**Product**
A forestry harvester head that hangs from a forest machine's crane. It grips a standing tree, saws it off, lays it down, strips its limbs and cuts it to measured lengths.

**Who needs it**
- Harvesting contractors who fell and thin with one machine and one operator, and who service the head themselves in the forest.
- We will build 60 a year.

**Targets**
- Tree mass: up to 1,200 kg
- Stems to delimb: 40 to 380 mm thick
- Trunks to fell in one cut: up to 500 mm
- Feed: 20 kN of pull, and 4.5 m/s
- Length and diameter measured while the stem runs
- Tilt: from upright to level, and 25° further on slopes
- Turning: at least 300°; free sway: 20° each way
- Mass hanging from the boom, with everything that turns and swings: at most 1,250 kg

**It must fit**
- Boom tip 108 mm wide, with a 45 mm pin
- Oil at 28 MPa and 320 l/min; pressure, return and drain hoses end in one-inch flanges to SAE J518 code 61
- Four thinner hoses at the boom tip for turning the head, switched on the machine
- 24 V, 15 A, with CAN

**Use and safety**
- All-day work in rain, snow, mud and falling branches
- Everything stops when the cab cuts the 24 V
- A broken saw chain must be caught, not thrown at the cab
- Valves within reach of hand tools, with no hose taken off

**Maker**
A heavy-plate and machine shop. It has no press tools or dies, and it builds frames one at a time by hand.

## Design

**What the tree asks for**

A 1,200 kg tree weighs 11.8 kN. Three cases must size the head: holding that weight, pulling 20 kN through the knives, and a limb that stops one knife while the rollers still pull. With head and tree together, about 21 kN hangs from the rotator.

**Rollers rather than a stroke**

A stroking feed grips, pulls, lets go and returns. At 4.5 m/s a 1 m stroke lasts 0.22 s, and a return at the same speed at least halves the average. Rollers run without a pause, so I use two, 390 mm across the teeth.

Each must pull 10 kN, which is 10 × 0.195 = 1.95 kNm. A 560 cc radial piston motor gives 2.15 kNm rated, so the pair pulls 22 kN. At 4.5 m/s they turn at 220 rpm and take 247 l/min of the 320. A small fast motor with a gearbox would use the same oil and put gear teeth in the path of every shock, so the rollers bolt straight to the motors' flanges.

**Keeping the stem in the middle**

Two arms with a cylinder each would let a heavy stem push one roller out while the other follows. Instead one 50/32 cylinder spans both arms, and a slide in the spine ties their short legs together. The cylinder pulls with 1,159 mm² × 28 MPa = 32.5 kN. It shortens by 326 mm while each roller comes in by 280 mm, so the average press is 32.5 × 326 / (2 × 280) = 19 kN per roller. Where it is weakest, 16 kN, the teeth need a grip of 10/16 = 0.63.

With fixed upright pins the rollers would only squeeze sideways. These pins stand in ball joints and lean 12.5° when open, which tucks the rollers' lower ends under the stem. Shut, they are upright, and the teeth stop 11 mm from the middle. The upper end of each pin carries a track roller in a crosswise slot. That slot is milled in a 42CrMo4 cap, and its flanks are hardened.

The arms are sand-cast steel. Hub, motor housing and short leg are one shape, which in plate would be many curved pieces and welds. The neck has 3° of draft, and the wall round the motor is 14 mm.

**Knives**

Two pairs swing, one floats at the top and one is fixed to the saw box. On a 380 mm stem the tips of both swinging pairs pass under its middle. Shut, the upper pair leaves about 33 mm to the wear strip in the middle.

If one pair carried the whole tree, each knife would need 5.9 kN × 0.215 m = 1.3 kNm. Its 50 mm cylinder pushes 55 kN on a lever of 62 mm when shut, and more on a thick stem: 3.4 kNm before friction. The cylinders cross behind the stem. Retracted, each is 301 mm long, and an upper pivot lies only 180 mm from the middle, so it would not fit on its own side.

All but the fixed knife are sand-cast 42CrMo4, quenched and tempered, with ground edges. Blade, hub and lever change section everywhere, which suits a casting. The four that swing turn on bronze bushes over fixed 38.1 mm pins.

**A welded frame**

A cast frame would be a mould about 1.2 m long for 60 pieces a year, with the bays and spine all cored. Plate suits this shop. The spine is a box: 12.7 mm sides and back, closed by a 15.9 mm front plate, on whose wear strips the stem runs. Shelves of 15.9 to 25.4 mm hold the knife pins. Welding moves plate, so the seats of pins and bushes are finished in line afterwards.

**Standing up and lying down**

Two 50/28 cylinders tilt the head. Between level and upright their lever is never under 108 mm, so they give 2 × 55 kN × 0.108 m = 11.9 kNm before friction. Even with its centre 0.5 m from the axis, a 900 kg head would need only 4.4 kNm.

Each leg is two 12.7 mm plates. Cylinder and load pull its tilt pin with about 65 kN, 127 mm off the middle of a 117 mm wide section: 143 MPa of bending and 22 MPa of tension. S355 bears that as a steady load; fatigue at the welds isn't shown. The tilt bush sees 65,000 / (50 × 25) = 52 MPa, for which the bronze's limit is still to be found.

At 30° below level the lever is only 18 mm, so welded stops end the travel there. Upright, a 15 mm cushion in each cylinder brakes the head.

**Sawing**

The saw unit is bought, with a 20 cc motor and a 750 mm bar that swings 90°. The far side of a 500 mm trunk lies 694 mm from the sprocket's axis, and the bar's nose reaches 794 mm. The open rollers leave about 530 mm for the trunk. A chain catcher on the motor's shaft and a round guard on the hatch are meant to take a broken chain.

**Measuring**

A small cylinder presses a toothed wheel on the stem with 320 Nm / 0.213 m = 1.5 kN. Its two toothed rings meet in the stem's middle plane, so a thin stem runs between their teeth. Pole rings on the upper knives give the diameter.

**Bought parts, hoses and wiring**

Rotator, braked link, motors, cylinders, saw and valve bank are bought. The rotator takes the four thinner hoses directly. The crane's three main hoses land on a swinging block on the tilt frame. From there three hoses loop into the cover, so tilting bends them gently. At 320 l/min the oil runs at 10.9 m/s in the block's 25 mm bores. That is fast: pressure loss and heat must be worked out, and the buyer must be asked about larger flanges.

A board in a milled aluminium box drives the valves, with a fuse for each coil. All 15 coils at once would take 15 × 0.75 = 11.3 A of the 15 A. Without 24 V the spools spring to neutral.

**Assembly and service**

1. Weld, finish the seats and paint.
2. Fit the saw, the measuring unit, the knives, then arms and rollers.
3. Add valves and cover, then the tilt frame and rotator.

The cover is hinged at its saw end, the way the hoses run. After four M10 screws it swings up by 35°; a gas spring helps, and holds it open while the head lies level.

**Check against the brief**

- 60 a year: no piece needs a press tool or die, but the hours per head must be worked out.
- 1,200 kg tree: the knives' cylinders hold by the sum above, and the legs under steady load. The legs' fatigue, the tilt bushes and a limb that stops one knife need sums before release; blades, frame, link and rotator are to be tested.
- Stems of 40 to 380 mm: met by rollers and upper knives. The lower pair closes only on stems from 175 mm, so thinner tops are delimbed by the others.
- 500 mm trunk: met; the bar reaches 100 mm past it.
- 20 kN: met by the motors at 22 kN; the teeth's grip is to be tested.
- 4.5 m/s: met, 5.4 m/s.
- Length and diameter: both are measured; accuracy is to be tested.
- Tilt: met, 90° up and 30° below level. Below level the cylinders are weak, and the head's weight brings it back.
- Turning: met, 360°, limited by hoses. Sway: met, at least 24.7°.
- 1,250 kg: met by the estimate of 1,110 kg; to be weighed.
- Boom tip, oil and electrical connections: met, but the boom tip also needs two M16 tapped holes for the hose hanger, which the buyer has yet to allow.
- Stopping without 24 V: met, but for the chain, by the choice of spools, which spring to neutral. The saw feed's spool then shuts both ports of its cylinder, so that the bar stops where it is; a spool that fed the home side in neutral would still swing it home, by up to 90°. The bar may stand in the cut until the 24 V is back. The spool's second coil, with its own switch on the board, brings the bar home and presses it there while stems run. A cut of the 24 V with the bar out is to be tested. The machine itself must stop the rotator. The saw's chain runs on unbraked: its motor needs a brake valve, or a run-down time shown to be short.
- Chain: to be tested.
- Valve access: to be tested; the cover opens with all hoses on only if their slack allows it; if not, they must be longer.
- Weather and branches: to be tested.
- Service in the forest: not shown; greasing and changing parts with hand tools are to be tried.

Two more spots stay open. If one roller grips alone, a slide stud may see an estimated 105 kN. At 34 mm from the leg that is about 850 MPa, but quenched and tempered 42CrMo4 of 35 mm yields at about 750 MPa. The studs must be thicker, with bearings to match, or of stronger steel. The track rollers press on their slots with an estimated 1,260 MPa, from which the flanks' hardness and its depth must be set. No driven axis has a friction brake; apart from the saw's chain, oil behind closed valves holds them.

design.py (build123d, millimetres) builds the pieces and their assembly, and ends with product, the parts list, where each made piece names the folder of its shop programs. Its other words: bodies: what moves as one, the first standing still; joins: how the copies of a body hold; joints: a tree, each at 0 in the pose drawn; stops: copies that meet at the end of a range; loops: pins that close a linkage; couples: gears, screws, belts and cables; springs: their two ends; cables: drawn only; order: each copy with the way it comes from, and how far; show: about six seconds of the product at work; stands: false if it is held, hung or bolted down; mounted: what a wall, door or bench holds; part_of: the larger machine; yearly: how many are made in a year; spec: the ratings, loads, sizes and flows of such a product; drives: what moves each axis; tools: tool points with their payload; tolerances: datums, sizes and fits that matter, by piece. Part 1 of 5:

FILE: design.py
"""Two-roller single-grip harvester head (), tipped down with rollers and knives open.

Head coordinates have their origin on the tilt axis: x runs along the stem toward the saw, y across toward the
saw motor ("right"), z from the stem to the head's back. The tilt frame uses the same axes with z upright.
"""

import functools
import math

from build123d import *


# ---- stock ----
T3, T5, T6, T8, T10, T13, T16, T19, T25, T38, T51 = 3.04, 4.76, 6.35, 7.94, 9.53, 12.7, 15.88, 19.05, 25.4, 38.1, 50.8
BEND_RADIUS = {T3: 6, T5: 9, T6: 15, T8: 18, T10: 22, T13: 39, T16: 48}
PITCH = {3: 0.5, 4: 0.7, 6: 1, 8: 1.25, 10: 1.5, 12: 1.75, 16: 2, 27: 2, 33: 2}
CLEAR = {3: 3.4, 4: 4.5, 6: 6.6, 8: 9, 10: 11, 12: 13.5, 16: 17.5}
SIDES = (-1, 1)  # left, right
PIN, PIN_PLAY, PIN_HEAD = 25, 0.06, (32, 4)  # all cylinder pins
LOCKED_HEAD, NOTCH, SPRING_PIN = 38, 6.35, (6, 16)  # a spring pin in the head's notch keeps the knife and tilt cylinders' pins from turning
END_PLAY, PIN_TAIL = 0.7, 5.5  # of a pin between welded lugs; its length past the grip
NIPPLE_THREAD = 14
LOCK = (12.2, 3)  # the pocket that a set screw takes in a pin
PRESS, RING_PRESS = 0.08, 0.02  # interference of bushes, whose bores close by 0.06, and of spherical bearings
BORE_CLIP = {47: (49.5, 1.85, 1.75, 41), 68: (71, 2.65, 2.5, 61)}  # DIN 472: groove, its width, thickness, inside
CLIP = {20: (19, 1.2, 26), 25: (23.9, 1.2, 31), 35: (33, 1.5, 43)}  # DIN 471: groove, thickness, outside
SUNK = {8: (17.92, 1.5), 12: (26.88, 0.2)}  # ISO 10642: head, how far it lies under the face

# ---- pose ----
TILT_HEIGHT, TILT, TILT_RANGE = 784.6, 8, (-30, 90)  # 0: the stem lies level, 90: it stands

# ---- frame ----
BACK = -62  # the back plate's outer face
UNDER = BACK - T13
FOOT = -250  # the spine's edge, on which the front plate lies
FRONT = FOOT - T16
SPINE = 55  # half the channel's width
FLANK = SPINE + T13
UPPER_BAY, LOWER_BAY = (-621, -352), (305, 540)  # between the knife shelves
TOP = UPPER_BAY[0] - T19
CROSS = UPPER_BAY[1] + T16  # the upper edge of the front plate's wings
WING_FOLD = 80
FRAME_HALF = 243
WHEEL_SLOT = (66, 350)
KNIFE_WINDOW = (76, 128)  # in the spine, with room for a cylinder at both ends of its stroke: length, height
LUG_PIN, LUG_GAP, LUG_GRIP, LUG_TIP = -150, 32.6, 58, -174  # cylinder lugs
STRAP = (112, -22, 48)  # ties a pair of lugs to a shelf: length, its edges from the pin
LEG_WINDOW = (205, 320, -201)  # in the middle shelf, for the arm's short leg
RAIL = (104, 75)  # the side rail's start, its depth at the lower shelf
SPINE_SCREW = (75, -189)  # closes a service hole beside the measuring arm
JIG_HOLE, JIG_HOLES = 8, {"middle": [(100, -215), (280, -225)], "lower": [(100, -230), (225, -150)], "slide": [(0, -180), (0, 180)]}  # locate plates for welding and milling
COVER_HINGE, COVER_LOCKS, COVER_SCREW_Z = 250, (200, -490), -42  # it opens the way the hoses run
HINGE_BUSH = (20, T3 + 0.6, 30, 2)  # journal, its length, flange, its thickness
STAY_ENDS, STAY_Y = ((100, COVER_SCREW_Z), (-150, 20)), -150  # the cover's gas spring
CLAMP_AT, HOSE_CLAMP = (185, 98), (30, 53, 26, 29)  # twin clamps for the lower knives' hoses: length, width, height, spacing
TAB, TAB_HOLE = (36, 38), 20  # tapped tabs for the covers

# ---- knives ----
KNIFE_PIN, KNIFE_PIN_LENGTH, KNIFE_HUB = 38.1, UPPER_BAY[1] + T16 - TOP, 72
KNIFE_SEAT = KNIFE_PIN + 0.05  # in the shelves
PIN_FLAT, KNIFE_PIN_THREAD = (5, 8.2), 26  # the flat that the keeper holds: depth, length
KEEPER, KEEPER_SCREWS = 66, [(42, -22), (42, 22)]  # toward the back, across
PIN_BOSS = (70, KNIFE_PIN_LENGTH - T25 - (LOWER_BAY[1] - LOWER_BAY[0]) - T16)
KNIFE_BUSH = (KNIFE_PIN + 0.15, 46, 50, 60, 8)  # bore, seat, length, flange, its thickness
KNIFE_PLAY, GREASE_GROOVE = 0.7, (2.6, 1)
KNIFE_SWING, LEVER, LEVER_START, LEVER_THICK = 108, 85, 16, 30  # levers
LEVER_EYE, LEVER_FLANK, LEVER_BLEND, LEVER_BUSH = 54, 5.5, 8, 32
EDGE, LIP, BLADE_DRAFT = 4.4, 20, 0.035  # as cast: the lip's thickness and angle
BEVEL, BEVEL_HEIGHT, BEVEL_STOCK = 40, 11, 1  # as ground; it takes the stock off the cast lip's tip
ROOT_LIPS, ROOT_FLARE = (25, 14), 24  # a swinging blade's lips at its first rows; from its pair's `root` heights (leading, trailing) it flares this far along the hub
NIPPLE_ANGLE, LEVER_NIPPLE = 60, -60
# A blade's face toward the stem: along its chord, off it, thickness, height to the leading edge, to the trailing one.
UPPER_BLADE = [(16, -24, 58, 90, 54), (62, 28, 62, 70, 34), (112, 62, 60, 62, 28), (170, 94, 56, 62, 28), (236, 128, 50, 62, 27), (312, 144, 44, 58, 25), (398, 126, 35, 48, 22), (462, 82, 24, 34, 18), (505, 15, 11, 20, 12)]
LOWER_BLADE = [(20, -20, 56, 90, 44), (66, 52, 72, 58, 30), (126, 118, 68, 42, 24), (196, 153, 60, 42, 24), (270, 157, 52, 42, 23), (348, 126, 44, 39, 21), (420, 70, 30, 30, 17), (470, 0, 11, 20, 11)]
UPPER = dict(pivot=(180, -225), anchor=195, window=-170, bay=UPPER_BAY, blade=UPPER_BLADE, root=(63, 30), open=14, level={-1: -532, 1: -412}, closed={-1: 0, 1: 0})
LOWER = dict(pivot=(215, -268), anchor=150, window=-175, bay=LOWER_BAY, blade=LOWER_BLADE, root=(54, 26), open=24, level={-1: 502, 1: 392}, closed={-1: 0, 1: 13})
KNIVES = {"upper left": (UPPER, -1), "upper right": (UPPER, 1), "lower left": (LOWER, -1), "lower right": (LOWER, 1)}
POLE_RING, AIR_GAP = (72, 7), 1  # the diameter encoders do not touch the knives
READ_HEAD, ENCODER_SCREWS = (26, 40, 20), [(-50, -13), (-50, 13)]  # outward from the pivot, toward the back
READ_NOSE = 4  # only the sensor's nose comes near the pole ring; the case stands this far back from the cast hub
TOP_BLADE = [(0, -283, 60, 68, 45), (60, -291, 56, 62, 45), (118, -315, 42, 44, 43), (161, -349, 12, 20, 8)]  # y, z, then as above
TOP_FLOAT, TOP_HEEL, TOP_TAIL, TOP_EAR = 25, -215, (50, 10), (-135, -115, 68)
TOP_SEAT = TOP - 0.6 - T19
TOP_LEVEL = TOP_SEAT - 45
TOP_SCREWS = [(-62, -256), (0, -242), (62, -256)]
GUIDE_Z, GUIDE_HALF, GUIDE_HEIGHT = (TOP_HEEL + TOP_FLOAT, 47), 100, T38
GUIDE_SCREWS, GUIDE_NIPPLE = [(y, z) for y in (-84, 84) for z in (-170, -88, 20)], (0, -150)
SPRING = dict(wire=5, outer=32, active_coils=12, free_length=128, fitted_length=111)
SPRING_X, SPRING_END = TOP - SPRING["outer"] / 2 - 1, TOP_TAIL[1] + TOP_FLOAT + 1
SPRING_SEAT = SPRING_END - SPRING["fitted_length"]
GUIDE_POCKETS = {  # half the width, from, to, corner, depth
    "the ears' pocket": (TOP_EAR[2] + 1, TOP_EAR[0], TOP_EAR[1] + TOP_FLOAT + 1, 4.5, T19 + 1.2), "the slide's way": (TOP_TAIL[0] + 0.5, GUIDE_Z[0] - 12, SPRING_END, 6, T19 + 1.2),
    "the spring's channel": (SPRING["outer"] / 2 + 5, SPRING_SEAT - 8, SPRING_END, 6, SPRING["outer"] + 2)}

# ---- roller arms; heights on an arm run along its pin from the ball joint ----
BALL = (-268, 282, -312)
LEAN, ARM_ANGLE, ARM_SWING, ARM_LENGTH = 12.5, 52.5, 67, 302
ARM_PIN, ARM_HUB, HUB_SPAN = 40, 80, (36, 218)
HUB_NECK = (66, 182)  # from this height the hub is thinner, and the slide's end passes it
ARM_BUSH = (ARM_PIN + 0.1, 48, 45, 62, 3)
ARM_COLLAR, ARM_PIN_THREAD = HUB_SPAN[1] + ARM_BUSH[4] + 0.3, 32
ARM_BEARING = (40, 68, 40, 22, 60)  # GE 40 FW: bore, outside, inner and outer width, sphere
BOSS, BOSS_SPIGOT, BOSS_FRONT, BOSS_PAD = 95, 84, -30, 114
TRACK_ROLLER, TRACK_WASHER, TRACK_AT = (35, 72, 23), (52, 3.5), 249  # NA 2207 and LS 3552
TRACK_END = TRACK_AT + TRACK_ROLLER[2] + TRACK_WASHER[1] + 0.2
ARM_NIPPLE = 110
DOME, DOME_SPAN, DOME_ROUND, DOME_WALL, DOME_SEAT = 133, (12, 160), 75, 14, 204
DOME_VENT = ARM_LENGTH + 50  # drains the motor's room, and holds the casting on the mill
DOME_SCREWS, DOME_SPOT = [(ARM_LENGTH - 30, 48), (ARM_LENGTH + 30, 48)], (26, 156)  # they close the threads for lifting eyes; their spot faces
DOME_LUG, DOME_LUG_FACE, DOME_LUG_HOLE = (368, 90), -120, (8, 8)
CLAMP_SPAN, CLAMP_SPOT, DRAFT = (40, 188), 36, 3  # the spot faces of the clamping cylinder's pin
# The neck from the hub to the motor housing: along the arm, inner and outer side, front and back, inner and outer rounding.
NECK = [(8, -17, 28, 42, 204, 8, 18), (65, -19, 46, 39, 195, 8, 29), (122, -23, 67, 36, 191, 8, 42), (180, -30, 90, 32, 188, 12, 54), (238, -62, 111, 25, 175, 28, 62), (296, -104, 122, 20, 148, 46, 60)]
RAM_AT = (132, 128)  # the clamping cylinder's eye: from the pin, along it
RAM_ROOM = (44, 77, 30)  # the cored room's corner next to the ball joint follows the barrel: from the pin, along it, radius
LEG, LEG_ANGLE, LEG_SPAN, LEG_END = 78, -88, (118, 178), 34  # the short leg
STUD, STUD_PLAY = (35, 112), 0.04  # it bears 40 kN, and 105 kN when one roller grips alone
SLIDE_Z, SLIDE_WIDE, SLIDE_PLAY, SLIDE_SHOULDER, SLIDE_TRACK = -100, 82, 0.7, 57, (-392, -219)
SLIDE_BEARING = (35, 62, 35, 22, 53)  # GEH 35
SLIDE_FRONT = SLIDE_Z - SLIDE_BEARING[3] / 2
RIB_SPAN, RIB_THICK, RIB_WAIST = (-170, 230), 45, (55, SPINE - 2)  # the waist's half length and width
RIB_GROOVE, RIB_SCREWS = (SLIDE_WIDE + 0.05, T25 - 1), [(x, y) for x in (-22, 22) for y in (-32, 32)]
SHOE, SHOE_THICK, SHOE_PLAY, SHOE_SCREWS = (80, 34), 9, 0.3, (-22, 22)  # milled to thickness, which sets the play
RIB_HALF, SHOE_AT, SHOE_LEVEL = SPINE - SHOE_PLAY - SHOE_THICK, (RIB_SPAN[0] + SHOE[0] / 2, RIB_SPAN[1] - SHOE[0] / 2), RIB_THICK - SHOE[1] / 2
RIB_WINDOW, SPINE_NIPPLES = (-516, -30), [(-433, -93), (-113, -93)]  # a shoe covers its nipple all the way
CAP_SCREWS = [(x, y) for x in (-98, 98) for y in (240, 325)]
CAP_SLOT = (TRACK_ROLLER[1] / 2 + 0.15, 240, 384, 20, 34)  # half the width, from, to, corner, depth
CAP_SPOT, CAP_HOLE = (26, 8), (20, (0, 355))
MOTOR_SCREWS, MOTOR_FLANGE, ROLLER_SCREWS, ROLLER_SEAT, ROLLER_PILOT = 115, 22, 75, -145, 95
PORTS, PORT_FACE, PORT_HEIGHT = (ARM_LENGTH - 24, ARM_LENGTH + 24), 80, 100
GUARD_Y, GUARD_BOSSES, GUARD_LEVELS, GUARD_THREAD = 151, (232, 376), (104, 134), 22
GUARD_SCREWS = [(x, z) for x in GUARD_BOSSES for z in GUARD_LEVELS]
ROLLER_SPAN, DRUM, RIM, TEETH_TIP = (-285, 14), 312, 336, 390
DRUM_LENGTH, DRUM_ARC = ROLLER_SPAN[1] - ROLLER_SPAN[0] - 2 * T10, 359.6
RIBS, RIB_SLANT, RIB_TEETH, RIB_TOOTH, RIB_HORN = 18, 23, 13, 11, 24  # the horn reaches over the rear rim, for thin stems

MEASURE_PIVOT, MEASURE_REACH, MEASURE_RANGE = (35, -199), 213, (-3, 22)
MEASURE_Y, MEASURE_RAM, MEASURE_RAM_Y = -43.5, (85, 20), 28
MEASURE_SLEEVE, MEASURE_SLEEVE_BORE = 35, PIN + 0.05
WHEEL, WHEEL_TEETH, WHEEL_BORE, WHEEL_WEB = 168, 30, 112, 146
WHEEL_SCREWS, WHEEL_PILOT, RING_SCREWS = 27, 30, 64.5
WHEEL_FLANGE = MEASURE_Y + T51 - T16  # the two toothed rings meet in the stem's middle plane
WHEEL_ROOM = (80, WHEEL + 6, 24.5)  # their groove in the arm: inside, outside, depth
WHEEL_BEARING, WHEEL_SHOULDER, BEARING_SPAN = (20, 47, 20.6), 41, (5.6, 26.2)  # 3204
WHEEL_SEAT = WHEEL_BEARING[1] - 0.015  # M7
MAGNET = (6, 3)
POCKET, LID, LID_SCREWS, LEAD_GLAND = (50, 16), 66, 35, (MEASURE_REACH, 47, T51 - 10)
SHAFT_TIP = T51 - POCKET[1] - 0.8

# ---- saw box; corners are (y, z) on the wall's inner face ----
SAW_PLATE = LOWER_BAY[1]
FLOOR, SAW_PLATE_HOLE = 712, (-203, -84)
WALL = [(-312, 52), (-214, 172), (331, -17), (565, -366)]
HATCH, HATCH_EDGE, HATCH_OPENING = [(568, -371), (616, -520), (516, -622), (434, -626)], 490, (562, 678)
HATCH_WINDOWS = [(0, 16, 68, 25), (0, 92, 220, 28), (1, -60, 112, 20), (2, 26, 66, 17)]  # panel, from, to, corner; the second runs round the bend into the third
SHOT_GUARD_OUT = 8  # its axis lies outside the hatch's face, clear of the running cutters at full swing
CREASE, END_CREASE, FLOOR_RISE, END_RISE = [(-130, 55), (558, -372)], [(-172, -22), (-130, 55)], 0.6, 0.27
HOOD_TOP, HOOD_CREASE, HOOD_FALL = 430, [(333, -22), (516, -553)], 0.5
HOOD_WALL = [(262, -100), (336, -240), (336, -566), HOOD_CREASE[1], (588, -470)]
HOOD_SCREWS, HATCH_SCREWS = [(70, 505), (335, 505)], [(0, 28, FLOOR - TAB_HOLE), (1, 70, SAW_PLATE - TAB_HOLE), (2, 45, SAW_PLATE - TAB_HOLE)]
THROAT_CENTRE = -675
THROAT = FRONT - THROAT_CENTRE  # the fixed knife's radius
FIXED_KNIFE = (40, 8, 52, 66)  # height, its bevel's rise and angle, its arc
SAW_AXIS, SAW_HOME, SAW_SWING = (442, -479), 137, 90
SAW_SCREWS, SAW_MOTOR_SCREWS = [(-84, 0), (55, 68), (88, 0), (20, -100)], [(0, -62), (0, 62)]
BAR_LEVEL, BAR_THICK, BAR_TAIL, NOSE_AT, SPROCKET, BAR_STUDS = 100, 6, 56, 750, 88, (84, 128)
SENSOR_AT, FEED_CYLINDER_Y, FEED_CYLINDER_PORTS, SAW_PORT_ANGLE = (128, -40), -86, (162, 186, 210), -35
TANK = ((450, SAW_PLATE - T5), (-185, 40), (BACK + 6, 70))
TANK_OUTLET = (520, -42)  # lowest both upright and tipped down
FILLER, FILLER_NECK = (492, -85), (70, 20)  # its length, its thread's

# ---- cover; (y, z) on its inner face ----
COVER = [(175, BACK), (175, 60), (153, 77), (132, 155), (92, 211)]
TAIL_WINDOW = (150, 40)  # for the saw's and the lower knives' hoses: half its width, its top
COVER_ENDS = ((-509, -355), (280, 75))  # x at the shoulder and on the roof
BANK, BANK_SCREWS = (-320, -20), [(x, y) for x in (-335, -5) for y in (-95, 95)]
BANK_HALF, BANK_FOOT, SUPPLY_PORTS, SUPPLY_TOP = 135, 12.5, (-48, 0, 48), 130
SECTIONS, SECTION_PORTS, SECTION_TOP = [BANK[0] + 124 + 32 * k for k in range(4)], (-55, -25, 25, 55), 108
BOX_AT, BOX, BOX_WALL, BOX_FLOOR = -448, (104, 200, 42), 10, 9
BOARD, BOARD_CORNER, BOARD_HEIGHT = (80, 160, 1.6), 6, 14
GASKET, GASKET_SQUEEZED = 2, 1.6
BOARD_SCREWS = [(x, y) for x in (-35, 35) for y in (-75, 75)]
BOX_SCREWS = [(x, y) for x in (-47, 47) for y in (-95, 0, 95)]
BOX_EAR, BOX_FEET = (20, 8), [(0, -110), (0, 110)]
GLANDS, GLAND_HEIGHT = (-65, -39, -13, 13, 39, 65), 22

# ---- tilt frame ----
LEG_Y, KNEE, CROWN, CROWN_HALF = 279, 574, 750, 176
LEG_REAR, CROWN_X = 186, (-162, 36)
LEG_OUTLINE = [(LEG_REAR, 250, 200), (166, 140, 200), (100, 10, 100), (20, -92, 52), (-75, -20, 52), (10, 105, 300), (70, 240, 300), (68, 420, 300)]
KNEE_EDGE = (0, KNEE - 16)  # the legs' front edge runs square through the bend, without a step, from where the doubler ends
LEG_HOLE, LEG_CLAMP_HOLES = (66, 117), [(168, 275), (160, 200)]
TILT_PIN = 50
TILT_BUSH = (TILT_PIN + 0.1, 58, 25, 74, 5)
CHEEK_Y = LEG_Y + 3
LUG_Y, TILT_SHIM = (188, 230), (62, 2)  # shims take up what the two weldments stray
TILT_PIN_LENGTH, TILT_GREASE = CHEEK_Y + T25 - LUG_Y[1], (58, -41)  # the grease way's depth and outlet
RAM_Y = (LUG_Y[0] + T16 + LUG_Y[1]) / 2
TILT_TOP, TILT_FOOT = (126, 532), (116, 104)
FLAG_SCREW = (18, -40)
BRACKET_SCREWS = [(s, y * side) for s, y in ((45, 190), (125, 172), (205, 150)) for side in SIDES]  # up the slope, across
BRACKET_HALF, BLOCK_PIVOT = 122, (245, 878)
BLOCK_BAR = 88.9
BLOCK_X, BLOCK_Z, BLOCK_PORTS, BLOCK_PORT = (-24, 64), (-66, BLOCK_BAR - 66), (-82, 0, 82), (34, -28)
BLOCK_HALF, BLOCK_THREAD = BRACKET_HALF - 1, 19
PORT_SPOT, PORT_CONE, CONE_FOOT = (49, 1), (35.4, 15, 3.1), 3.175 / 2  # ISO 6149-1 M33 x 2: spot face, its depth; the O-ring's cone: mouth, angle, depth
FLANGE_SCREWS, FLANGE_THICK = [(x, y) for x in (-13.1, 13.1) for y in (-26.2, 26.2)], 14  # SAE J518 code 61, 1 inch
PLUG_THREAD = 14.5
PLUG_AT, PLUG_GUARD, PLUG_GUARD_Y = (205, 825), [(180, 822), (210, 898), (292, 898), (318, 866), (318, 818)], (-BRACKET_HALF - T6, -196)

# ---- rotator and hanger ----
ROTATOR_X, ADAPTER = -92, (CROWN + T16, 862)
ADAPTER_SCREWS, DOWELS, DOWEL = [(x, y) for x in (-145, 15) for y in (-148, 148)], [(-65, -150), (-65, 150)], (12, 30)
DOWEL_WALL = 2.5  # spring dowels, driven in from below once the adapter is screwed down and both plates are reamed together
ADAPTER_RIBS, ADAPTER_SIDE, ADAPTER_FOOT = (-112, -28), 125, ADAPTER[0] + T19
SOCKET_WAY = 38  # to the rotator's screws, through the foot and between the ribs
ROTATOR_FOOT, ROTATOR_SCREWS, ROTATOR_FLANGE = ADAPTER[1] + T19, 82, 18
LINK_PINS, LINK_PIN, LINK_GRIPS = (1235, 1445), 45, (76, 105.2)
SWING, SWAY = (-24.7, 28.8), (-33.6, 33.6)
EYE_RING, HOSE_RING, RING_WIRE = 32, 78, 14
BUNDLE = [(-21, -21), (-21, 21), (21, 21), (21, -21)]
WRAP_ENDS = ((1196, -128, 590), (1090, -112, 812))
COUPLINGS = [((x, y, 1275), (0, 0, 1)) for x, y in ((880, -84), (880, -28), (905, 24), (935, -40))]
SLEEVES = [((832, -112, 162), (1, -0.2, -0.1)), ((1030, -150, 178), (1, -0.06, 0.35)), ((1020, -226, 108), (1, -0.08, 0.12))]
CRANE_HALF, HANGER_SCREWS, HANGER_EYE = 54, [(-112, 1555), (-62, 1545)], (905, 1600)

# ---- cylinders: outside, bore, rod, shortest length, stroke, neck at the base, neck at the rod's eye ----
KNIFE_RAM = (62, 50, 28, 301, 137, 31, 76)  # its ends of stroke are the knives' stops
TILT_RAM = (60, 50, 28, 390, 260, 26, 45)
TILT_CUSHION = 15  # at full extension, where the head stands upright
CLAMP_RAM = (66, 50, 32, 495, 331, 45, 45)
MEASURE_CYLINDER = (40, 32, 16, 185, 41, 24, 45)
STAY = (18, 15, 8, 250, 64, 26, 14)
# The ports' side and their distances from the barrel's end; the angle at which steel pipes lead on from them to the barrel's ends.
RAM_PORTS = {STAY: ((1, 0), (), None), KNIFE_RAM: ((1, 0), (12, 30), -50), TILT_RAM: ((1, 0), (12, 70), 60), CLAMP_RAM: ((1, 0), (75, 105), 30), MEASURE_CYLINDER: ((0, -1), (12, 74), None)}


# ---- helpers ----
def both_sides(half, axis=1):
    """A half outline and its mirror image."""
    flip = lambda p: tuple(-v if k == axis else v for k, v in enumerate(p))
    return [*half, *(flip(p) for p in reversed(half) if p[axis])]


def outline(corners):
    """A face through corners (x, y), or (x, y, radius) where they are rounded."""
    points, runs, edges = [Vector(c[0], c[1]) for c in corners], [], []
    for k, corner in enumerate(corners):
        p = points[k]
        a, b = (points[k - 1] - p).normalized(), (points[(k + 1) % len(points)] - p).normalized()
        half = math.radians(a.get_angle(b)) / 2
        radius = corner[2] if len(corner) > 2 else 0
        runs.append((p + a * (radius / math.tan(half)), p + b * (radius / math.tan(half))))
        if radius:
            edges.append(Edge.make_three_point_arc(runs[-1][0], p + (a + b).normalized() * (radius / math.sin(half) - radius), runs[-1][1]))
    edges += [Edge.make_line(runs[k - 1][1], runs[k][0]) for k in range(len(runs))]
    face = Face(Wire(edges))
    return face if face.normal_at().Z > 0 else -face


def window(x0, x1, y0, y1, radius):
    return outline([(x0, y0, radius), (x1, y0, radius), (x1, y1, radius), (x0, y1, radius)])


def facet(*corners):
    """A flat face through points in space; those after the third are dropped onto its plane."""
    a, b, c, *rest = map(Vector, corners)
    normal = (b - a).cross(c - a).normalized()
    return Face(Wire.make_polygon([a, b, c, *(p - normal * (p - a).dot(normal) for p in rest)]))


def folded(panels, thick, metal):
    """A plate bent on the brake. Each panel meets the one before it at a sharp edge; the first one's metal lies toward `metal`."""
    panels, radius = [p.faces()[0] for p in panels], BEND_RADIUS[thick]
    first = panels[0].normal_at()
    normals, flats, bends = [first if first.dot(Vector(metal)) > 0 else -first], list(panels), []
    for k, (a, b) in enumerate(zip(panels, panels[1:])):
        normal, plane = normals[-1], Plane(b)
        edge = max((e for e in a.edges() if all(abs(plane.to_local_coords(e @ t).Z) < 1e-3 for t in (0, 0.5, 1))), key=lambda e: e.length)
        at, along = edge @ 0.5, edge % 0.5
        out, on = along.cross(normal), along.cross(plane.z_dir)
        out, on = out * math.copysign(1, out.dot(at - a.center())), on * math.copysign(1, on.dot(b.center() - at))
        angle, axis = out.get_angle(on), out.cross(on).normalized()
        reach = radius + thick if on.dot(normal) > 0 else -radius
        setback = abs(reach) * math.tan(math.radians(angle / 2))
        spans = []
        for i, way in ((k, -out), (k + 1, on)):
            strip = Plane(at, x_dir=along, z_dir=way) * Solid.make_box(edge.length + 120, 2, setback + 1, Plane((-edge.length / 2 - 60, -1, -1)))
            zone = [f for f in (flats[i] & strip).faces() if f.distance_to(edge) < 1e-3]
            flats[i] = max((flats[i] - zone).faces(), key=lambda f: f.area)
            ends = [(v.center() - at).dot(along) for v in flats[i].vertices() if abs((v.center() - at).dot(way) - setback) < 1e-3]
            spans.append((min(ends), max(ends)))
        start, end = (at - out * setback + along * s for s in (max(spans[0][0], spans[1][0]), min(spans[0][1], spans[1][1])))
        bends.append(Solid.revolve(facet(start, end, end + normal * thick, start + normal * thick), angle, Axis(start + normal * reach, axis)))
        normals.append(normal.rotate(Axis((0, 0, 0), axis), angle))
    solids = [Solid.extrude(flat, normal * thick) for flat, normal in zip(flats, normals)]
    return solids[0].fuse(*bends, *solids[1:], tol=1e-4)


def wall_plane(a, b):
    """The inner face of a saw box wall from corner a to corner b: its x runs along the wall, its y along the stem, its z inward."""
    along = Vector(0, b[0] - a[0], b[1] - a[1]).normalized()
    return Plane((0, *a), x_dir=along, z_dir=along.cross(Vector(1, 0, 0)))


def beyond(line, point):
    """How far a point lies to the left of a line."""
    (ay, az), (by, bz) = line
    return ((by - ay) * (point[1] - az) - (bz - az) * (point[0] - ay)) / math.dist(*line)


def floor_x(point):
    return FLOOR - max(0, FLOOR_RISE * beyond(CREASE, point), END_RISE * beyond(END_CREASE, point))


def hood_x(point):
    return HOOD_TOP + max(0, HOOD_FALL * beyond(HOOD_CREASE, point))


def tapped(d, depth):
    """A blind thread with its pilot hole, at the present locations."""
    Hole(d / 2, depth)
    Hole(round(d - PITCH[d], 1) / 2, depth + 3 * PITCH[d])


def countersink(d):
    return SUNK[d][0] + 2 * SUNK[d][1]


def turned(*profile):
    """Revolves the profile (radius, z) about z."""
    with BuildPart() as part:
        revolve(Plane.XZ * outline(profile), Axis.Z)
    return part.part


def post(d, z0, z1, **more):
    """A round from z0 to z1, at the present locations."""
    with Locations((0, 0, z0)):
        Cylinder(d / 2, z1 - z0, align=(Align.CENTER, Align.CENTER, Align.MIN), **more)


def block(x0, x1, y0, y1, z0, z1, **more):
    with Locations((x0, y0, z0)):
        Box(x1 - x0, y1 - y0, z1 - z0, align=Align.MIN, **more)


def toward(at, way, x_dir=None):
    return Plane(at, x_dir=x_dir, z_dir=way).location


def circle_of(radius, count, start=0):
    return [polar(radius, start + 360 * k / count) for k in range(count)]


# ---- places ----
HANG = Pos(0, 0, TILT_HEIGHT) * Rot(0, 0, -90)
HEAD = HANG * Rot(0, TILT, 0)
SAW = Pos(SAW_PLATE + T16, *SAW_AXIS) * Plane.YZ.location * Rot(0, 0, SAW_HOME)
MEASURE = toward((MEASURE_PIVOT[0], MEASURE_Y + T51, MEASURE_PIVOT[1]), (0, -1, 0), (1, 0, 0))
SLOPE = Plane((LEG_REAR, 0, KNEE), x_dir=(CROWN_X[1] - LEG_REAR, 0, CROWN - KNEE), z_dir=(CROWN - KNEE, 0, LEG_REAR - CROWN_X[1]))
BLOCK = Pos(BLOCK_PIVOT[0], 0, BLOCK_PIVOT[1])
ELECTRONICS = Pos(BOX_AT, 0, BACK)


def across(x, thick, side=1):
    """For a plate drawn in (y, z) that starts at x; the left one is turned round."""
    return toward((x if side > 0 else x + thick, 0, 0), (side, 0, 0), (0, side, 0))


def lengthwise(y, thick, side=1):
    """For a plate drawn in (x, z) whose inner face lies y off the middle."""
    return toward((0, y + thick if side > 0 else -y, 0), (0, -1, 0), (1, 0, 0))


def pin_place(side):
    return Pos(BALL[0], side * BALL[1], BALL[2]) * Rot(-side * LEAN, 0, 0)


def arm_place(side):
    return pin_place(side) * Rot(0, 0, side * ARM_ANGLE)


def roller_place(side):
    return arm_place(side) * Pos(ARM_LENGTH, 0, 0)


def cap_place(side):
    return Pos(BALL[0], 0, BACK) * Rot(0, 0, 90 - 90 * side)


def knife_place(pair, side):
    return Pos(pair["level"][side], side * pair["pivot"][0], pair["pivot"][1]) * Plane.YZ.location * Rot(0, 0, -side * pair["closed"][side])


def lever_angle(pair):
    return math.degrees(math.atan2(LUG_PIN - pair["pivot"][1], -pair["anchor"] - pair["pivot"][0])) - LEVER_START


def lever_eye(pair, side):
    x, y = polar(LEVER, lever_angle(pair))
    return side * x, y


def spot(place, *point):
    return (place * Pos(*point)).position


def way(place, *direction):
    return list(spot(place, *direction) - place.position)


def knife_ram_ends(pair, side):
    return Vector(pair["level"][side], -side * pair["anchor"], LUG_PIN), spot(knife_place(pair, side), *lever_eye(pair, side), 0)


def tilt_ram_ends(side):
    return spot(Rot(0, -TILT, 0), TILT_TOP[0], side * RAM_Y, TILT_TOP[1]), Vector(TILT_FOOT[0], side * RAM_Y, TILT_FOOT[1])


def ram_places(ends, pin):
    """The places of a cylinder's barrel and rod: z toward the rod's eye, x along the pins."""
    return [toward(end, ends[1] - ends[0], pin) for end in ends]


STUD_AT = polar(LEG, LEG_ANGLE - ARM_ANGLE)
STUD_LOCK = sum(LEG_SPAN) / 2
STUD_FOOT = spot(arm_place(1), *STUD_AT, 0)
STUD_RISE = (SLIDE_Z - STUD_FOOT.Z) / math.cos(math.radians(LEAN))
SLIDE_BALL = spot(arm_place(1), *STUD_AT, STUD_RISE)
WING = Plane((0, WING_FOLD, FOOT), x_dir=(1, 0, 0), z_dir=(0, math.sin(math.radians(LEAN)), math.cos(math.radians(LEAN))))
BALL_ON_WING = WING.to_local_coords(Vector(BALL))
WING_FACE = -BALL_ON_WING.Z  # the wing's inner face, along the pin
CLAMP_ENDS = [spot(arm_place(side), RAM_AT[0], 0, RAM_AT[1]) for side in (1, -1)]
MEASURE_BASE = (MEASURE_PIVOT[0] + MEASURE_RAM[0], BACK + UNDER - LUG_PIN)
MEASURE_ENDS = [Vector(MEASURE_BASE[0], MEASURE_RAM_Y, z) for z in (MEASURE_BASE[1], MEASURE_PIVOT[1] + MEASURE_RAM[1])]


# ---- frame: a weldment of laser-cut plate ----
def make_back_plate():
    edge = [(UPPER_BAY[0], FRAME_HALF), (-450, FRAME_HALF, 110), (-392, 345, 30), (-340, 447, 40), (-196, 447, 40), (-143, 372, 30), (-132, 252, 25),
            (185, 252, 30), (215, FRAME_HALF, 30), (SAW_PLATE, FRAME_HALF)]
    with BuildPart() as plate:
        with BuildSketch():
            add(outline(both_sides(edge)))
            # ways for the slide's rib, the measuring unit, the arms' pins and studs, and hoses
            add(window(*RIB_WINDOW, -SPINE, SPINE, 6), mode=Mode.SUBTRACT)
            add(window(-2, WHEEL_SLOT[1], -SPINE, SPINE, 6), mode=Mode.SUBTRACT)
            for side in SIDES:
                add(outline([(BALL[0] + x, side * y, r) for x, y, r in ((38, 226, 20), (38, 388, 30), (-38, 388, 30), (-38, 310, 10), (-68, 280, 20), (-68, 226, 20))]), mode=Mode.SUBTRACT)
                add(window(-502, -420, side * 123, side * 161, 13), mode=Mode.SUBTRACT)
                add(window(-215, -90, side * 114, side * 166, 20), mode=Mode.SUBTRACT)
                add(window(205, 440, side * 80, side * 124, 16), mode=Mode.SUBTRACT)
                with Locations(*[(BALL[0] + x, side * y) for x, y in CAP_SCREWS]):
                    Circle(12 / 2, mode=Mode.SUBTRACT)
            with Locations(*BANK_SCREWS):
                Circle(12 / 2, mode=Mode.SUBTRACT)
            with Locations(*[(BOX_AT + x, y) for x, y in BOX_FEET], *[(CLAMP_AT[0], side * CLAMP_AT[1]) for side in SIDES]):
                Circle(8 / 2, mode=Mode.SUBTRACT)
        extrude(amount=T13)
    return plate.part


def make_spine_side():
    length, height = KNIFE_WINDOW
    with BuildPart() as plate:
        with BuildSketch():
            add(outline([(UPPER_BAY[0], FOOT), (SAW_PLATE, FOOT), (SAW_PLATE, UNDER), (UPPER_BAY[0], UNDER)]))
            with Locations(*[(pair["level"][side], pair["window"]) for pair, side in KNIVES.values()]):
                RectangleRounded(length, height, 26, mode=Mode.SUBTRACT)
            add(window(-232, -92, FOOT - 20, -138, 30), mode=Mode.SUBTRACT)  # the clamping cylinder passes here
            add(window(*SLIDE_TRACK, SLIDE_FRONT - SLIDE_PLAY, SLIDE_FRONT + T25 + SLIDE_PLAY, 3), mode=Mode.SUBTRACT)  # the slide's track
            add(window(120, 250, -215, -125, 35), mode=Mode.SUBTRACT)
            with Locations(MEASURE_PIVOT):
                Circle(PIN / 2, mode=Mode.SUBTRACT)
            with Locations(SPINE_SCREW):
                Circle(10 / 2, mode=Mode.SUBTRACT)
            with Locations(*SPINE_NIPPLES):
                Circle(8 / 2, mode=Mode.SUBTRACT)
        extrude(amount=T13)
    return plate.part


def make_front_plate():
    """The face that the stem runs on; its two wings lean toward the stem and carry the arms' ball joints."""
    edge = [(UPPER_BAY[0], FLANK), (CROSS, FLANK), (CROSS, WING_FOLD), (-122, WING_FOLD), (-70, FLANK, 60), (50, FLANK, 100), (190, 84, 200), (LOWER_BAY[0] - T25, 128), (LOWER_BAY[0] - T25, FLANK + 0.3),
            (SAW_PLATE, FLANK + 0.3)]
    with BuildSketch(Plane.XY.offset(FOOT)) as middle:
        add(outline(both_sides(edge)))
        add(outline(both_sides([(WHEEL_SLOT[0], SPINE - 2, 14), (WHEEL_SLOT[1], SPINE - 2, 14)])), mode=Mode.SUBTRACT)
    with BuildSketch(WING) as wing:
        add(outline([(CROSS, 0), (-122, 0), (-126, 12), (-203, 45, 90), (-207, 272, 55), (CROSS, 272, 20)]))
        with Locations((BALL_ON_WING.X, BALL_ON_WING.Y)):
            Circle(BOSS_SPIGOT / 2 + 0.25, mode=Mode.SUBTRACT)
    panels = [wing.sketch.mirror(Plane.XZ), middle.sketch, wing.sketch]
    with BuildPart() as plate:
        add(folded(panels, T16, (0, 0, -1)))
    return plate.part


def make_upper_wear_strip():
    with BuildPart() as strip:
        extrude(outline([*both_sides([(UPPER_BAY[0], 56), (-585, 28, 40), (-340, 28, 60), (-250, 38, 200), (-20, 34, 100), (45, 18, 12)])]), T10)
    return strip.part


def make_lower_wear_strip():
    """Its horns lead the stem over the end of the wheel's slot."""
    end = WHEEL_SLOT[1]
    with BuildPart() as strip:
        extrude(outline(both_sides([(end + 8, 26, 14), (end - 24, SPINE, 2), (end - 24, FLANK - 2, 2), (end, FLANK - 2, 10), (end + 42, 42, 30), (SAW_PLATE - 4, 42, 4)])), T10)
    return strip.part


def keeper_screws(y, z):
    return [(y + aside, z + back) for back, aside in KEEPER_SCREWS]


def make_top_shelf():
    y, z = UPPER["pivot"]
    with BuildPart() as plate:
        with BuildSketch():
            add(outline(both_sides([(FLANK + 10, FRONT, 40), (y + 10, z - 62, 45), (FRAME_HALF + 4, z - 10, 45), (FRAME_HALF, BACK, 10), (GUIDE_HALF + 20, BACK, 16), (GUIDE_HALF, GUIDE_Z[1], 12)], 0)))
            for side in SIDES:
                for d, places in ((KNIFE_SEAT, [(y, z)]), (10, keeper_screws(y, z)), (CLEAR[6], [(y + out, z + back) for out, back in ENCODER_SCREWS])):
                    with Locations(*[(side * a, b) for a, b in places]):
                        Circle(d / 2, mode=Mode.SUBTRACT)
            with Locations(*GUIDE_SCREWS):
                Circle(12 / 2, mode=Mode.SUBTRACT)
        extrude(amount=T19)
    return plate.part


def make_middle_shelf():
    tip, (y0, y1, z) = WING.from_local_coords((0, 272, -T16)), LEG_WINDOW
    with BuildPart() as plate:
        with BuildSketch():
            add(outline([(FLANK, FRONT), (WING_FOLD, FRONT), (tip.Y, tip.Z, 10), (tip.Y + 6, UNDER), (y1, UNDER), (y1, z, 10), (y0, z, 10), (y0, LUG_TIP + 2), (FLANK, LUG_TIP + 2)]))
            with Locations(UPPER["pivot"]):
                Circle(KNIFE_SEAT / 2, mode=Mode.SUBTRACT)
            with Locations(*JIG_HOLES["middle"]):
                Circle(JIG_HOLE / 2, mode=Mode.SUBTRACT)
        extrude(amount=T16)
    return plate.part


def make_lower_shelf():
    y, z = LOWER["pivot"]
    with BuildPart() as plate:
        with BuildSketch():
            add(outline([(FLANK, FOOT + 10), (FLANK + 0.5, FOOT), (FLANK + 0.5, FRONT), (125, FRONT - 6, 60), (y + 5, z - 66, 50), (y + 68, z - 18, 50), (268, -130, 200), (276, 17, 6), (258, 17, 6), (FRAME_HALF + 0.5, -30, 40),
                         (FRAME_HALF + 0.5, UNDER), (FLANK, UNDER)]))
            with Locations(LOWER["pivot"]):
                Circle(KNIFE_SEAT / 2, mode=Mode.SUBTRACT)
            with Locations(*keeper_screws(y, z)):
                Circle(10 / 2, mode=Mode.SUBTRACT)
            add(window(94, 190, LUG_TIP + 4, -112, 18), mode=Mode.SUBTRACT)
            with Locations(*JIG_HOLES["lower"]):
                Circle(JIG_HOLE / 2, mode=Mode.SUBTRACT)
        extrude(amount=T25)
    return plate.part


def pin_boss_blank(bore):
    d, length = PIN_BOSS
    return turned((bore / 2, 0), (d / 2, 0), (d / 2, length - 3), (d / 2 - 3, length), (bore / 2, length))


def make_pin_boss():
    return pin_boss_blank(KNIFE_SEAT)


def make_bay_side():
    with BuildPart() as plate:
        extrude(outline([(LOWER_BAY[0], UNDER), (LOWER_BAY[0], -222), (322, -222), (335, -150, 22), (SAW_PLATE, -150), (SAW_PLATE, UNDER)]), T13)
    return plate.part


def make_cylinder_lug():
    rise = UNDER - LUG_PIN
    with BuildPart() as lug:
        with BuildSketch():
            add(outline(both_sides([(26, 0), (26, LUG_TIP - UNDER, 6)], 0)))
            with Locations((0, -rise)):
                Circle(PIN / 2, mode=Mode.SUBTRACT)
            with Locations((0, LOCKED_HEAD / 2 - rise)):
                Circle(SPRING_PIN[0] / 2, mode=Mode.SUBTRACT)
        extrude(amount=T13)
    return lug.part


def make_lug_strap():
    """x runs from the shelf, y outward from the cylinder's pin."""
    length, inner, outer = STRAP
    with BuildPart() as strap:
        extrude(outline([(0, inner), (length, inner), (length, outer, 12), (0, outer)]), T13)
    return strap.part


def make_cranked_strap():
    """At the middle shelf it steps inward, past the arm's short leg."""
    (_, inner, outer), length, edge = STRAP, UPPER_BAY[1] - UPPER["level"][1] + LUG_GRIP / 2, LEG_WINDOW[0] - UPPER["anchor"]
    with BuildPart() as strap:
        extrude(outline([(0, -60), (27, -60, 6), (29, inner, 6), (length, inner), (length, outer, 12), (32, outer, 6), (24, edge, 6), (0, edge)]), T13)
    return strap.part


def make_side_rail():
    """Carries the tilt lugs' load to the lower shelf."""
    (start, depth), end = RAIL, LOWER_BAY[0] - T25
    with BuildPart() as rail:
        extrude(outline([(start, UNDER), (start, UNDER - T38), (end - 110, UNDER - 50, 300), (end, UNDER - depth), (end, UNDER)]), T25)
    return rail.part


def make_tilt_stop():
    """The leg's rear edge comes down on it before the cylinders reach their dead centre."""
    a, b = (Vector(corner[0], 0, corner[1]) for corner in LEG_OUTLINE[2:0:-1])
    near, far = (spot(Rot(0, -TILT_RANGE[0], 0), *(a + (b - a).normalized() * s)) for s in (12, 36))
    with BuildPart() as stop:
        extrude(outline([(near.X - 4, BACK), (far.X + 12, BACK), (far.X, far.Z), (near.X, near.Z)]), T19)
    return stop.part


def make_tab():
    with BuildPart() as tab:
        with BuildSketch():
            add(outline(both_sides([(TAB[0] / 2, 0), (TAB[0] / 2, TAB[1], 10)], 0)))
            with Locations((0, TAB_HOLE)):
                Circle(10 / 2, mode=Mode.SUBTRACT)
        extrude(amount=T13)
    return tab.part


def make_tilt_lug():
    with BuildPart() as lug:
        with BuildSketch():
            add(outline([(-52, BACK), (180, BACK), (172, 10, 80), (136, 141, 26), (92, 124, 26), (62, 58, 60), (-52, 48, 46)]))
            Circle(TILT_PIN / 2, mode=Mode.SUBTRACT)
            with Locations(TILT_FOOT):
                Circle(PIN / 2, mode=Mode.SUBTRACT)
                with Locations((0, -LOCKED_HEAD / 2)):
                    Circle(SPRING_PIN[0] / 2, mode=Mode.SUBTRACT)
            with Locations(MEASURE_BASE):
                Circle(17, mode=Mode.SUBTRACT)  # lets the measuring cylinder's pin through
        extrude(amount=T16)
    return lug.part


def make_inner_tilt_lug():
    with BuildPart() as lug:
        with BuildSketch():
            add(outline([(55, BACK), (180, BACK), (172, 10, 80), (136, 141, 26), (92, 124, 26)]))
            with Locations(TILT_FOOT):
                Circle(PIN / 2, mode=Mode.SUBTRACT)
            with Locations(MEASURE_BASE):
                Circle(17, mode=Mode.SUBTRACT)
        extrude(amount=T16)
    return lug.part


def make_fork_cheek():
    with BuildPart() as cheek:
        with BuildSketch():
            add(outline([(-54, 36, 40), (38, 54, 40), (82, -72, 20), (62, UNDER - T38, 12), (-6, UNDER - T38, 20)]))
            Circle(TILT_PIN / 2, mode=Mode.SUBTRACT)
            with Locations(FLAG_SCREW):
                Circle(10 / 2, mode=Mode.SUBTRACT)
            with Locations((38, -89)):
                Circle(6, mode=Mode.SUBTRACT)
        extrude(amount=T25)
    return cheek.part


def make_fork_foot():
    with BuildPart() as foot:
        extrude(outline([(-4, CHEEK_Y), (64, CHEEK_Y), (RAIL[0], FRAME_HALF + 4), (RAIL[0], 205, 12), (-20, 205, 12)]), T38)
    return foot.part


def make_ball_boss():
    seat, half, face, (groove, wide, *_) = (ARM_BEARING[1] - RING_PRESS) / 2, ARM_BEARING[3] / 2, WING_FACE - T16, BORE_CLIP[ARM_BEARING[1]]
    with BuildPart() as boss:
        add(turned((seat, BOSS_FRONT + 1), (seat + 1, BOSS_FRONT), (BOSS / 2 - 3, BOSS_FRONT), (BOSS / 2, BOSS_FRONT + 3), (BOSS / 2, face), (BOSS_SPIGOT / 2, face), (BOSS_SPIGOT / 2, WING_FACE - 1),
                   (BOSS_SPIGOT / 2 - 1, WING_FACE), (seat - 3, WING_FACE), (seat - 3, half), (seat, half), (seat, -half), (groove / 2, -half), (groove / 2, -half - wide), (seat, -half - wide)))
    return boss.part


def make_boss_pad():
    half = BOSS_PAD / 2
    with BuildPart() as pad:
        with BuildSketch():
            add(outline([(-half, -half, 5), (half, -half, 5), (half, half, 50), (-half, half, 15)]))
            Circle(BOSS / 2 + 0.25, mode=Mode.SUBTRACT)
        extrude(amount=T6)
    return pad.part


def wing_cap_casting(stock=0):
    with BuildPart() as cap:
        with BuildSketch() as flange:
            add(outline(both_sides([(115, 208, 12), (115, 345, 30), (66, 445, 36)], 0)))
        extrude(amount=12, taper=DRAFT)
        with BuildSketch():
            add(outline(both_sides([(76, 211, 12), (76, 385, 60), (52, 437, 34)], 0)))
        extrude(amount=80, taper=DRAFT)
        split(bisect_by=Plane((0, 208, 72), z_dir=(0, 0.14, 1)), keep=Keep.BOTTOM)
        fillet(cap.faces().sort_by(Axis.Z)[-1].edges(), 6)
        fillet(cap.faces().filter_by(Plane.XY).sort_by(Axis.Z)[1].inner_wires()[0].edges(), 2.5)
        if stock:
            extrude(flange.sketch, -stock, taper=DRAFT)
    return cap.part


def make_wing_cap():
    """The crosswise slot under it lets the arm's pin lean; its flanks are the track roller's hardened races."""
    casting, (half, y0, y1, radius, depth) = wing_cap_casting(), CAP_SLOT
    with BuildPart() as cap:
        add(casting)
        extrude(window(-half, half, y0, y1, radius), depth, mode=Mode.SUBTRACT)
        with Locations(*CAP_SCREWS):
            Hole(CLEAR[12] / 2)
            post(CAP_SPOT[0], CAP_SPOT[1], 13, mode=Mode.SUBTRACT)
        with Locations(CAP_HOLE[1]):
            Hole(CAP_HOLE[0] / 2)
    return cap.part


# ---- saw box ----
def motor_flange(play=0):
    """The saw motor's two-bolt flange."""
    return outline([(0, -98 - 1.8 * play, 14 + play), (62 + 1.2 * play, 0, 50 + play), (0, 98 + 1.8 * play, 14 + play), (-62 - 1.2 * play, 0, 50 + play)])


def make_saw_plate():
    with BuildPart() as plate:
        with BuildSketch():
            add(outline([WALL[0], (*WALL[1], 19), (*WALL[2], 19), WALL[3], (567, -372), (615, -520, 19), (515, -621, 19), (HATCH[3][0], -625),
                         (385, -608, 30), (322, -578, 60), (268, -480, 200), (226, -336), (-226, -336), (-268, -332, 25), (-294, -280, 60), (-306, -157, 300)]))
            with Locations(SAW_PLATE_HOLE):
                Circle(14, mode=Mode.SUBTRACT)
            add(Face(Wire.make_circle(THROAT, Plane((0, THROAT_CENTRE, 0)))) & window(-226, 226, -340, -200, 1), mode=Mode.SUBTRACT)
            with Locations(*[(side * LOWER["pivot"][0], LOWER["pivot"][1]) for side in SIDES]):
                Circle(KNIFE_SEAT / 2, mode=Mode.SUBTRACT)
            with Locations(Location(SAW_AXIS, SAW_HOME)):
                add(motor_flange(3), mode=Mode.SUBTRACT)
                with Locations(*SAW_SCREWS):
                    Circle(CLEAR[12] / 2, mode=Mode.SUBTRACT)
                with Locations(SENSOR_AT):
                    Circle(12 / 2, mode=Mode.SUBTRACT)
                with Locations((FEED_CYLINDER_PORTS[1], FEED_CYLINDER_Y)):
                    SlotOverall(100, 36, mode=Mode.SUBTRACT)  # the saw's hoses
        extrude(amount=T16)
    return plate.part


def make_fixed_knife():
    height, rise, angle, arc = FIXED_KNIFE
    with BuildPart() as knife:
        with BuildSketch(Plane.XZ):
            add(outline([(THROAT, 0), (THROAT + T8, 0), (THROAT + T8, height - rise), (THROAT + T8 - rise / math.tan(math.radians(angle)), height), (THROAT, height)]))
        revolve(axis=Axis.Z, revolution_arc=arc)
    return knife.part


def wall_foot(plane, s):
    """Where a wall ends on the floor."""
    return min(floor_x(tuple(plane.from_local_coords((s, 0, z)))[1:]) for z in (0, -T8)) - 0.03

def make_saw_wall():
    planes = [wall_plane(a, b) for a, b in zip(WALL, WALL[1:])]
    lengths = [math.dist(a, b) for a, b in zip(WALL, WALL[1:])]
    corner = [wall_foot(planes[0], 0), min(wall_foot(planes[0], lengths[0]), wall_foot(planes[1], 0)), min(wall_foot(planes[1], lengths[1]), wall_foot(planes[2], 0)) - 0.2, wall_foot(planes[2], lengths[2])]
    low, high = SAW_PLATE - 8, HOOD_TOP + 3
    with BuildSketch(planes[0]) as end:
        add(outline([(0, low), (lengths[0], low), (lengths[0], corner[1]), (0, corner[0])]))
        with Locations((72, 582)):
            SlotOverall(80, 44, mode=Mode.SUBTRACT)
        with Locations((72, 638)):
            SlotOverall(100, 26, mode=Mode.SUBTRACT)
    with BuildSketch(planes[1]) as back:
        add(outline([(0, low), (240, low, 60), (380, high, 40), (lengths[1], high), (lengths[1], corner[2]), (0, corner[1])]))
        with Locations((62, 618)):
            SlotOverall(76, 44, rotation=90, mode=Mode.SUBTRACT)
        with Locations((140, 618)):
            SlotOverall(56, 40, rotation=90, mode=Mode.SUBTRACT)
        add(window(330, 430, 505, 536, 10), mode=Mode.SUBTRACT)
        with Locations((515, 555)):
            SlotOverall(66, 48, rotation=90, mode=Mode.SUBTRACT)
    with BuildSketch(planes[2]) as side:
        add(outline([(0, high), (lengths[2], hood_x(WALL[3]) + 5), (lengths[2], corner[3]), (0, corner[2])]))
        add(window(32, 66, 540, 594, 10), mode=Mode.SUBTRACT)
        for s, x, long, wide in ((118, 576, 78, 70), (218, 585, 108, 84), (330, 646, 72, 68), (326, 570, 54, 50)):
            with Locations((s, x)):
                SlotOverall(long, wide, rotation=90, mode=Mode.SUBTRACT)
        with Locations(*HOOD_SCREWS):
            Circle(CLEAR[10] / 2, mode=Mode.SUBTRACT)
    with BuildPart() as wall:
        add(folded([end.sketch, back.sketch, side.sketch], T8, -planes[0].z_dir))
    return wall.part


def make_saw_hatch():
    planes = [wall_plane(a, b) for a, b in zip(HATCH, HATCH[1:])]
    panels = [plane * window(0, math.dist(a, b), HATCH_EDGE, FLOOR - 0.5, 0) for plane, a, b in zip(planes, HATCH, HATCH[1:])]
    plate = folded(panels, T8, (0, 1, 0))
    with BuildPart() as hatch:
        add(plate)
        for k, start, end, radius in HATCH_WINDOWS:
            extrude(planes[k] * window(start, end, *HATCH_OPENING, radius), 20, both=True, mode=Mode.SUBTRACT)
        with Locations(*[planes[k].location * Pos(s, x) for k, s, x in HATCH_SCREWS]):
            post(CLEAR[10], -T8, 0, mode=Mode.SUBTRACT)
    return hatch.part


def make_shot_guard():
    """A broken chain wraps round it; its radius is over 25."""
    with BuildPart() as guard:
        Cylinder(T51 / 2, FLOOR - SAW_PLATE - T16 - 12, align=(Align.CENTER, Align.CENTER, Align.MIN))
        chamfer(guard.edges().filter_by(GeomType.CIRCLE), 8)
    return guard.part


def make_saw_floor():
    on_floor = lambda p: (FLOOR - FLOOR_RISE * beyond(CREASE, p), *p)
    with BuildSketch(Plane.YZ.offset(FLOOR)) as flat:
        add(outline([CREASE[0], END_CREASE[0], (240, -402, 80), (305, -565, 90), (400, -632, 50), (520, -631, 25), (625, -522, 25), (577, -384), CREASE[1]]))
        for at, d in (((88, -168), 38), ((192, -287), 38), (SAW_AXIS, 40), ((512, -468), 20), ((470, -560), 20)):
            with Locations(at):
                Circle(d / 2, mode=Mode.SUBTRACT)
    slope = facet(*map(on_floor, (CREASE[0], CREASE[1], (572, -361), (336, -9), (-213, 181))))
    with BuildPart() as floor:
        add(folded([flat.sketch, slope], T10, (1, 0, 0)))
    return floor.part


FLOOR_END = Plane(facet((FLOOR, *END_CREASE[0]), (FLOOR, *END_CREASE[1]), (FLOOR - END_RISE * beyond(END_CREASE, WALL[0]), *WALL[0])))


def make_floor_end():
    corners = [(-173, -21), (-131.5, 55), (-217, 181), (-321, 54)]
    with BuildPart() as plate:
        extrude(outline([tuple(FLOOR_END.to_local_coords(Vector(FLOOR - END_RISE * beyond(END_CREASE, p), *p)))[:2] for p in corners]), T10)
    return plate.part


def make_hood_top():
    on_slope = lambda p: (HOOD_TOP + HOOD_FALL * beyond(HOOD_CREASE, p), *p)
    with BuildSketch(Plane.YZ.offset(HOOD_TOP)) as flat:
        add(outline([*HOOD_CREASE, (516, -558), (331, -571, 14), (331, -241, 20), (256, -100), (250, 12, 10), (330, -14)]))
        with Locations((303, -149), (395, -310), (420, -372)):
            Circle(6, mode=Mode.SUBTRACT)
    slope = facet(*map(on_slope, (HOOD_CREASE[0], HOOD_CREASE[1], (592, -473), (568, -364))))
    with BuildPart() as top:
        add(folded([flat.sketch, slope], T5, (-1, 0, 0)))
    return top.part


def make_hood_wall():
    top = [HOOD_TOP] * 3 + [HOOD_TOP + 3, hood_x(HOOD_WALL[-1]) + 3]
    corners = [((x, *p), (SAW_PLATE - 0.5, *p)) for x, p in zip(top, HOOD_WALL)]
    with BuildPart() as wall:
        add(folded([facet(a[0], a[1], b[1], b[0]) for a, b in zip(corners, corners[1:])], T5, (0, -1, 0)))
    return wall.part


def make_hood_strap():
    """Hangs from the hood inside the wall and takes its screws."""
    (s0, x), (s1, _) = HOOD_SCREWS
    plane = wall_plane(*WALL[2:])
    under = lambda s: hood_x(tuple(plane.from_local_coords((s, 0, 0)))[1:]) + 0.01
    with BuildPart() as strap:
        with BuildSketch():
            add(outline([(s0 - 20, under(s0 - 20)), (s1 + 20, under(s1 + 20)), (s1 + 20, x + 18, 10), (s0 - 20, x + 18, 10)]))
            with Locations(*HOOD_SCREWS):
                Circle(10 / 2, mode=Mode.SUBTRACT)
        extrude(amount=T13)
    return strap.part


def make_tank_shell():
    (x0, x1), (y0, y1), (z0, z1) = TANK
    corners = [((x, y0, z), (x, y1, z)) for x, z in ((x1, z0), (x0, z0), (x0, z1), (x1, z1))]
    panels = [facet(a[0], a[1], b[1], b[0]) for a, b in zip(corners, corners[1:])]
    panels[2] -= Solid.make_cylinder(16, 2, Plane((*FILLER, z1 - 1)))
    with BuildPart() as shell:
        add(folded(panels, T5, (0, 0, -1)))
    return shell.part


def make_tank_end():
    """One takes the outlet to the saw's oil pump, the other the drain plug; M12 x 1.5."""
    (x0, x1), _, (z0, z1) = TANK
    with BuildPart() as end:
        with BuildSketch():
            add(outline([(x1, z0 - 2), (x1, z1 + 2), (x0 - 2, z1 + 2, 11), (x0 - 2, z0 - 2, 11)]))
            with Locations(TANK_OUTLET):
                Circle(12 / 2, mode=Mode.SUBTRACT)
        extrude(amount=T13)
    return end.part


def make_tank_back():
    """Shuts the tank, which is tried for leaks before it is welded to the saw plate."""
    _, (y0, y1), (z0, z1) = TANK
    with BuildPart() as back:
        extrude(window(y0 - T13 / 2, y1 + T13 / 2, z0 - 2, z1 + 2, 1), T5)
    return back.part


def make_filler_neck():
    length, thread = FILLER_NECK
    with BuildPart() as neck:
        add(turned((12.5, 0), (22, 0), (22, length - 1), (21, length), (13.5, length), (13.5, length - thread), (12.5, length - thread)))
    return neck.part


# ---- cover ----
def cover_x(end, z):
    (shoulder, roof), z0, z1 = COVER_ENDS[end], COVER[1][1], COVER[-1][1]
    return shoulder + (roof - shoulder) * max(0, z - z0) / (z1 - z0)
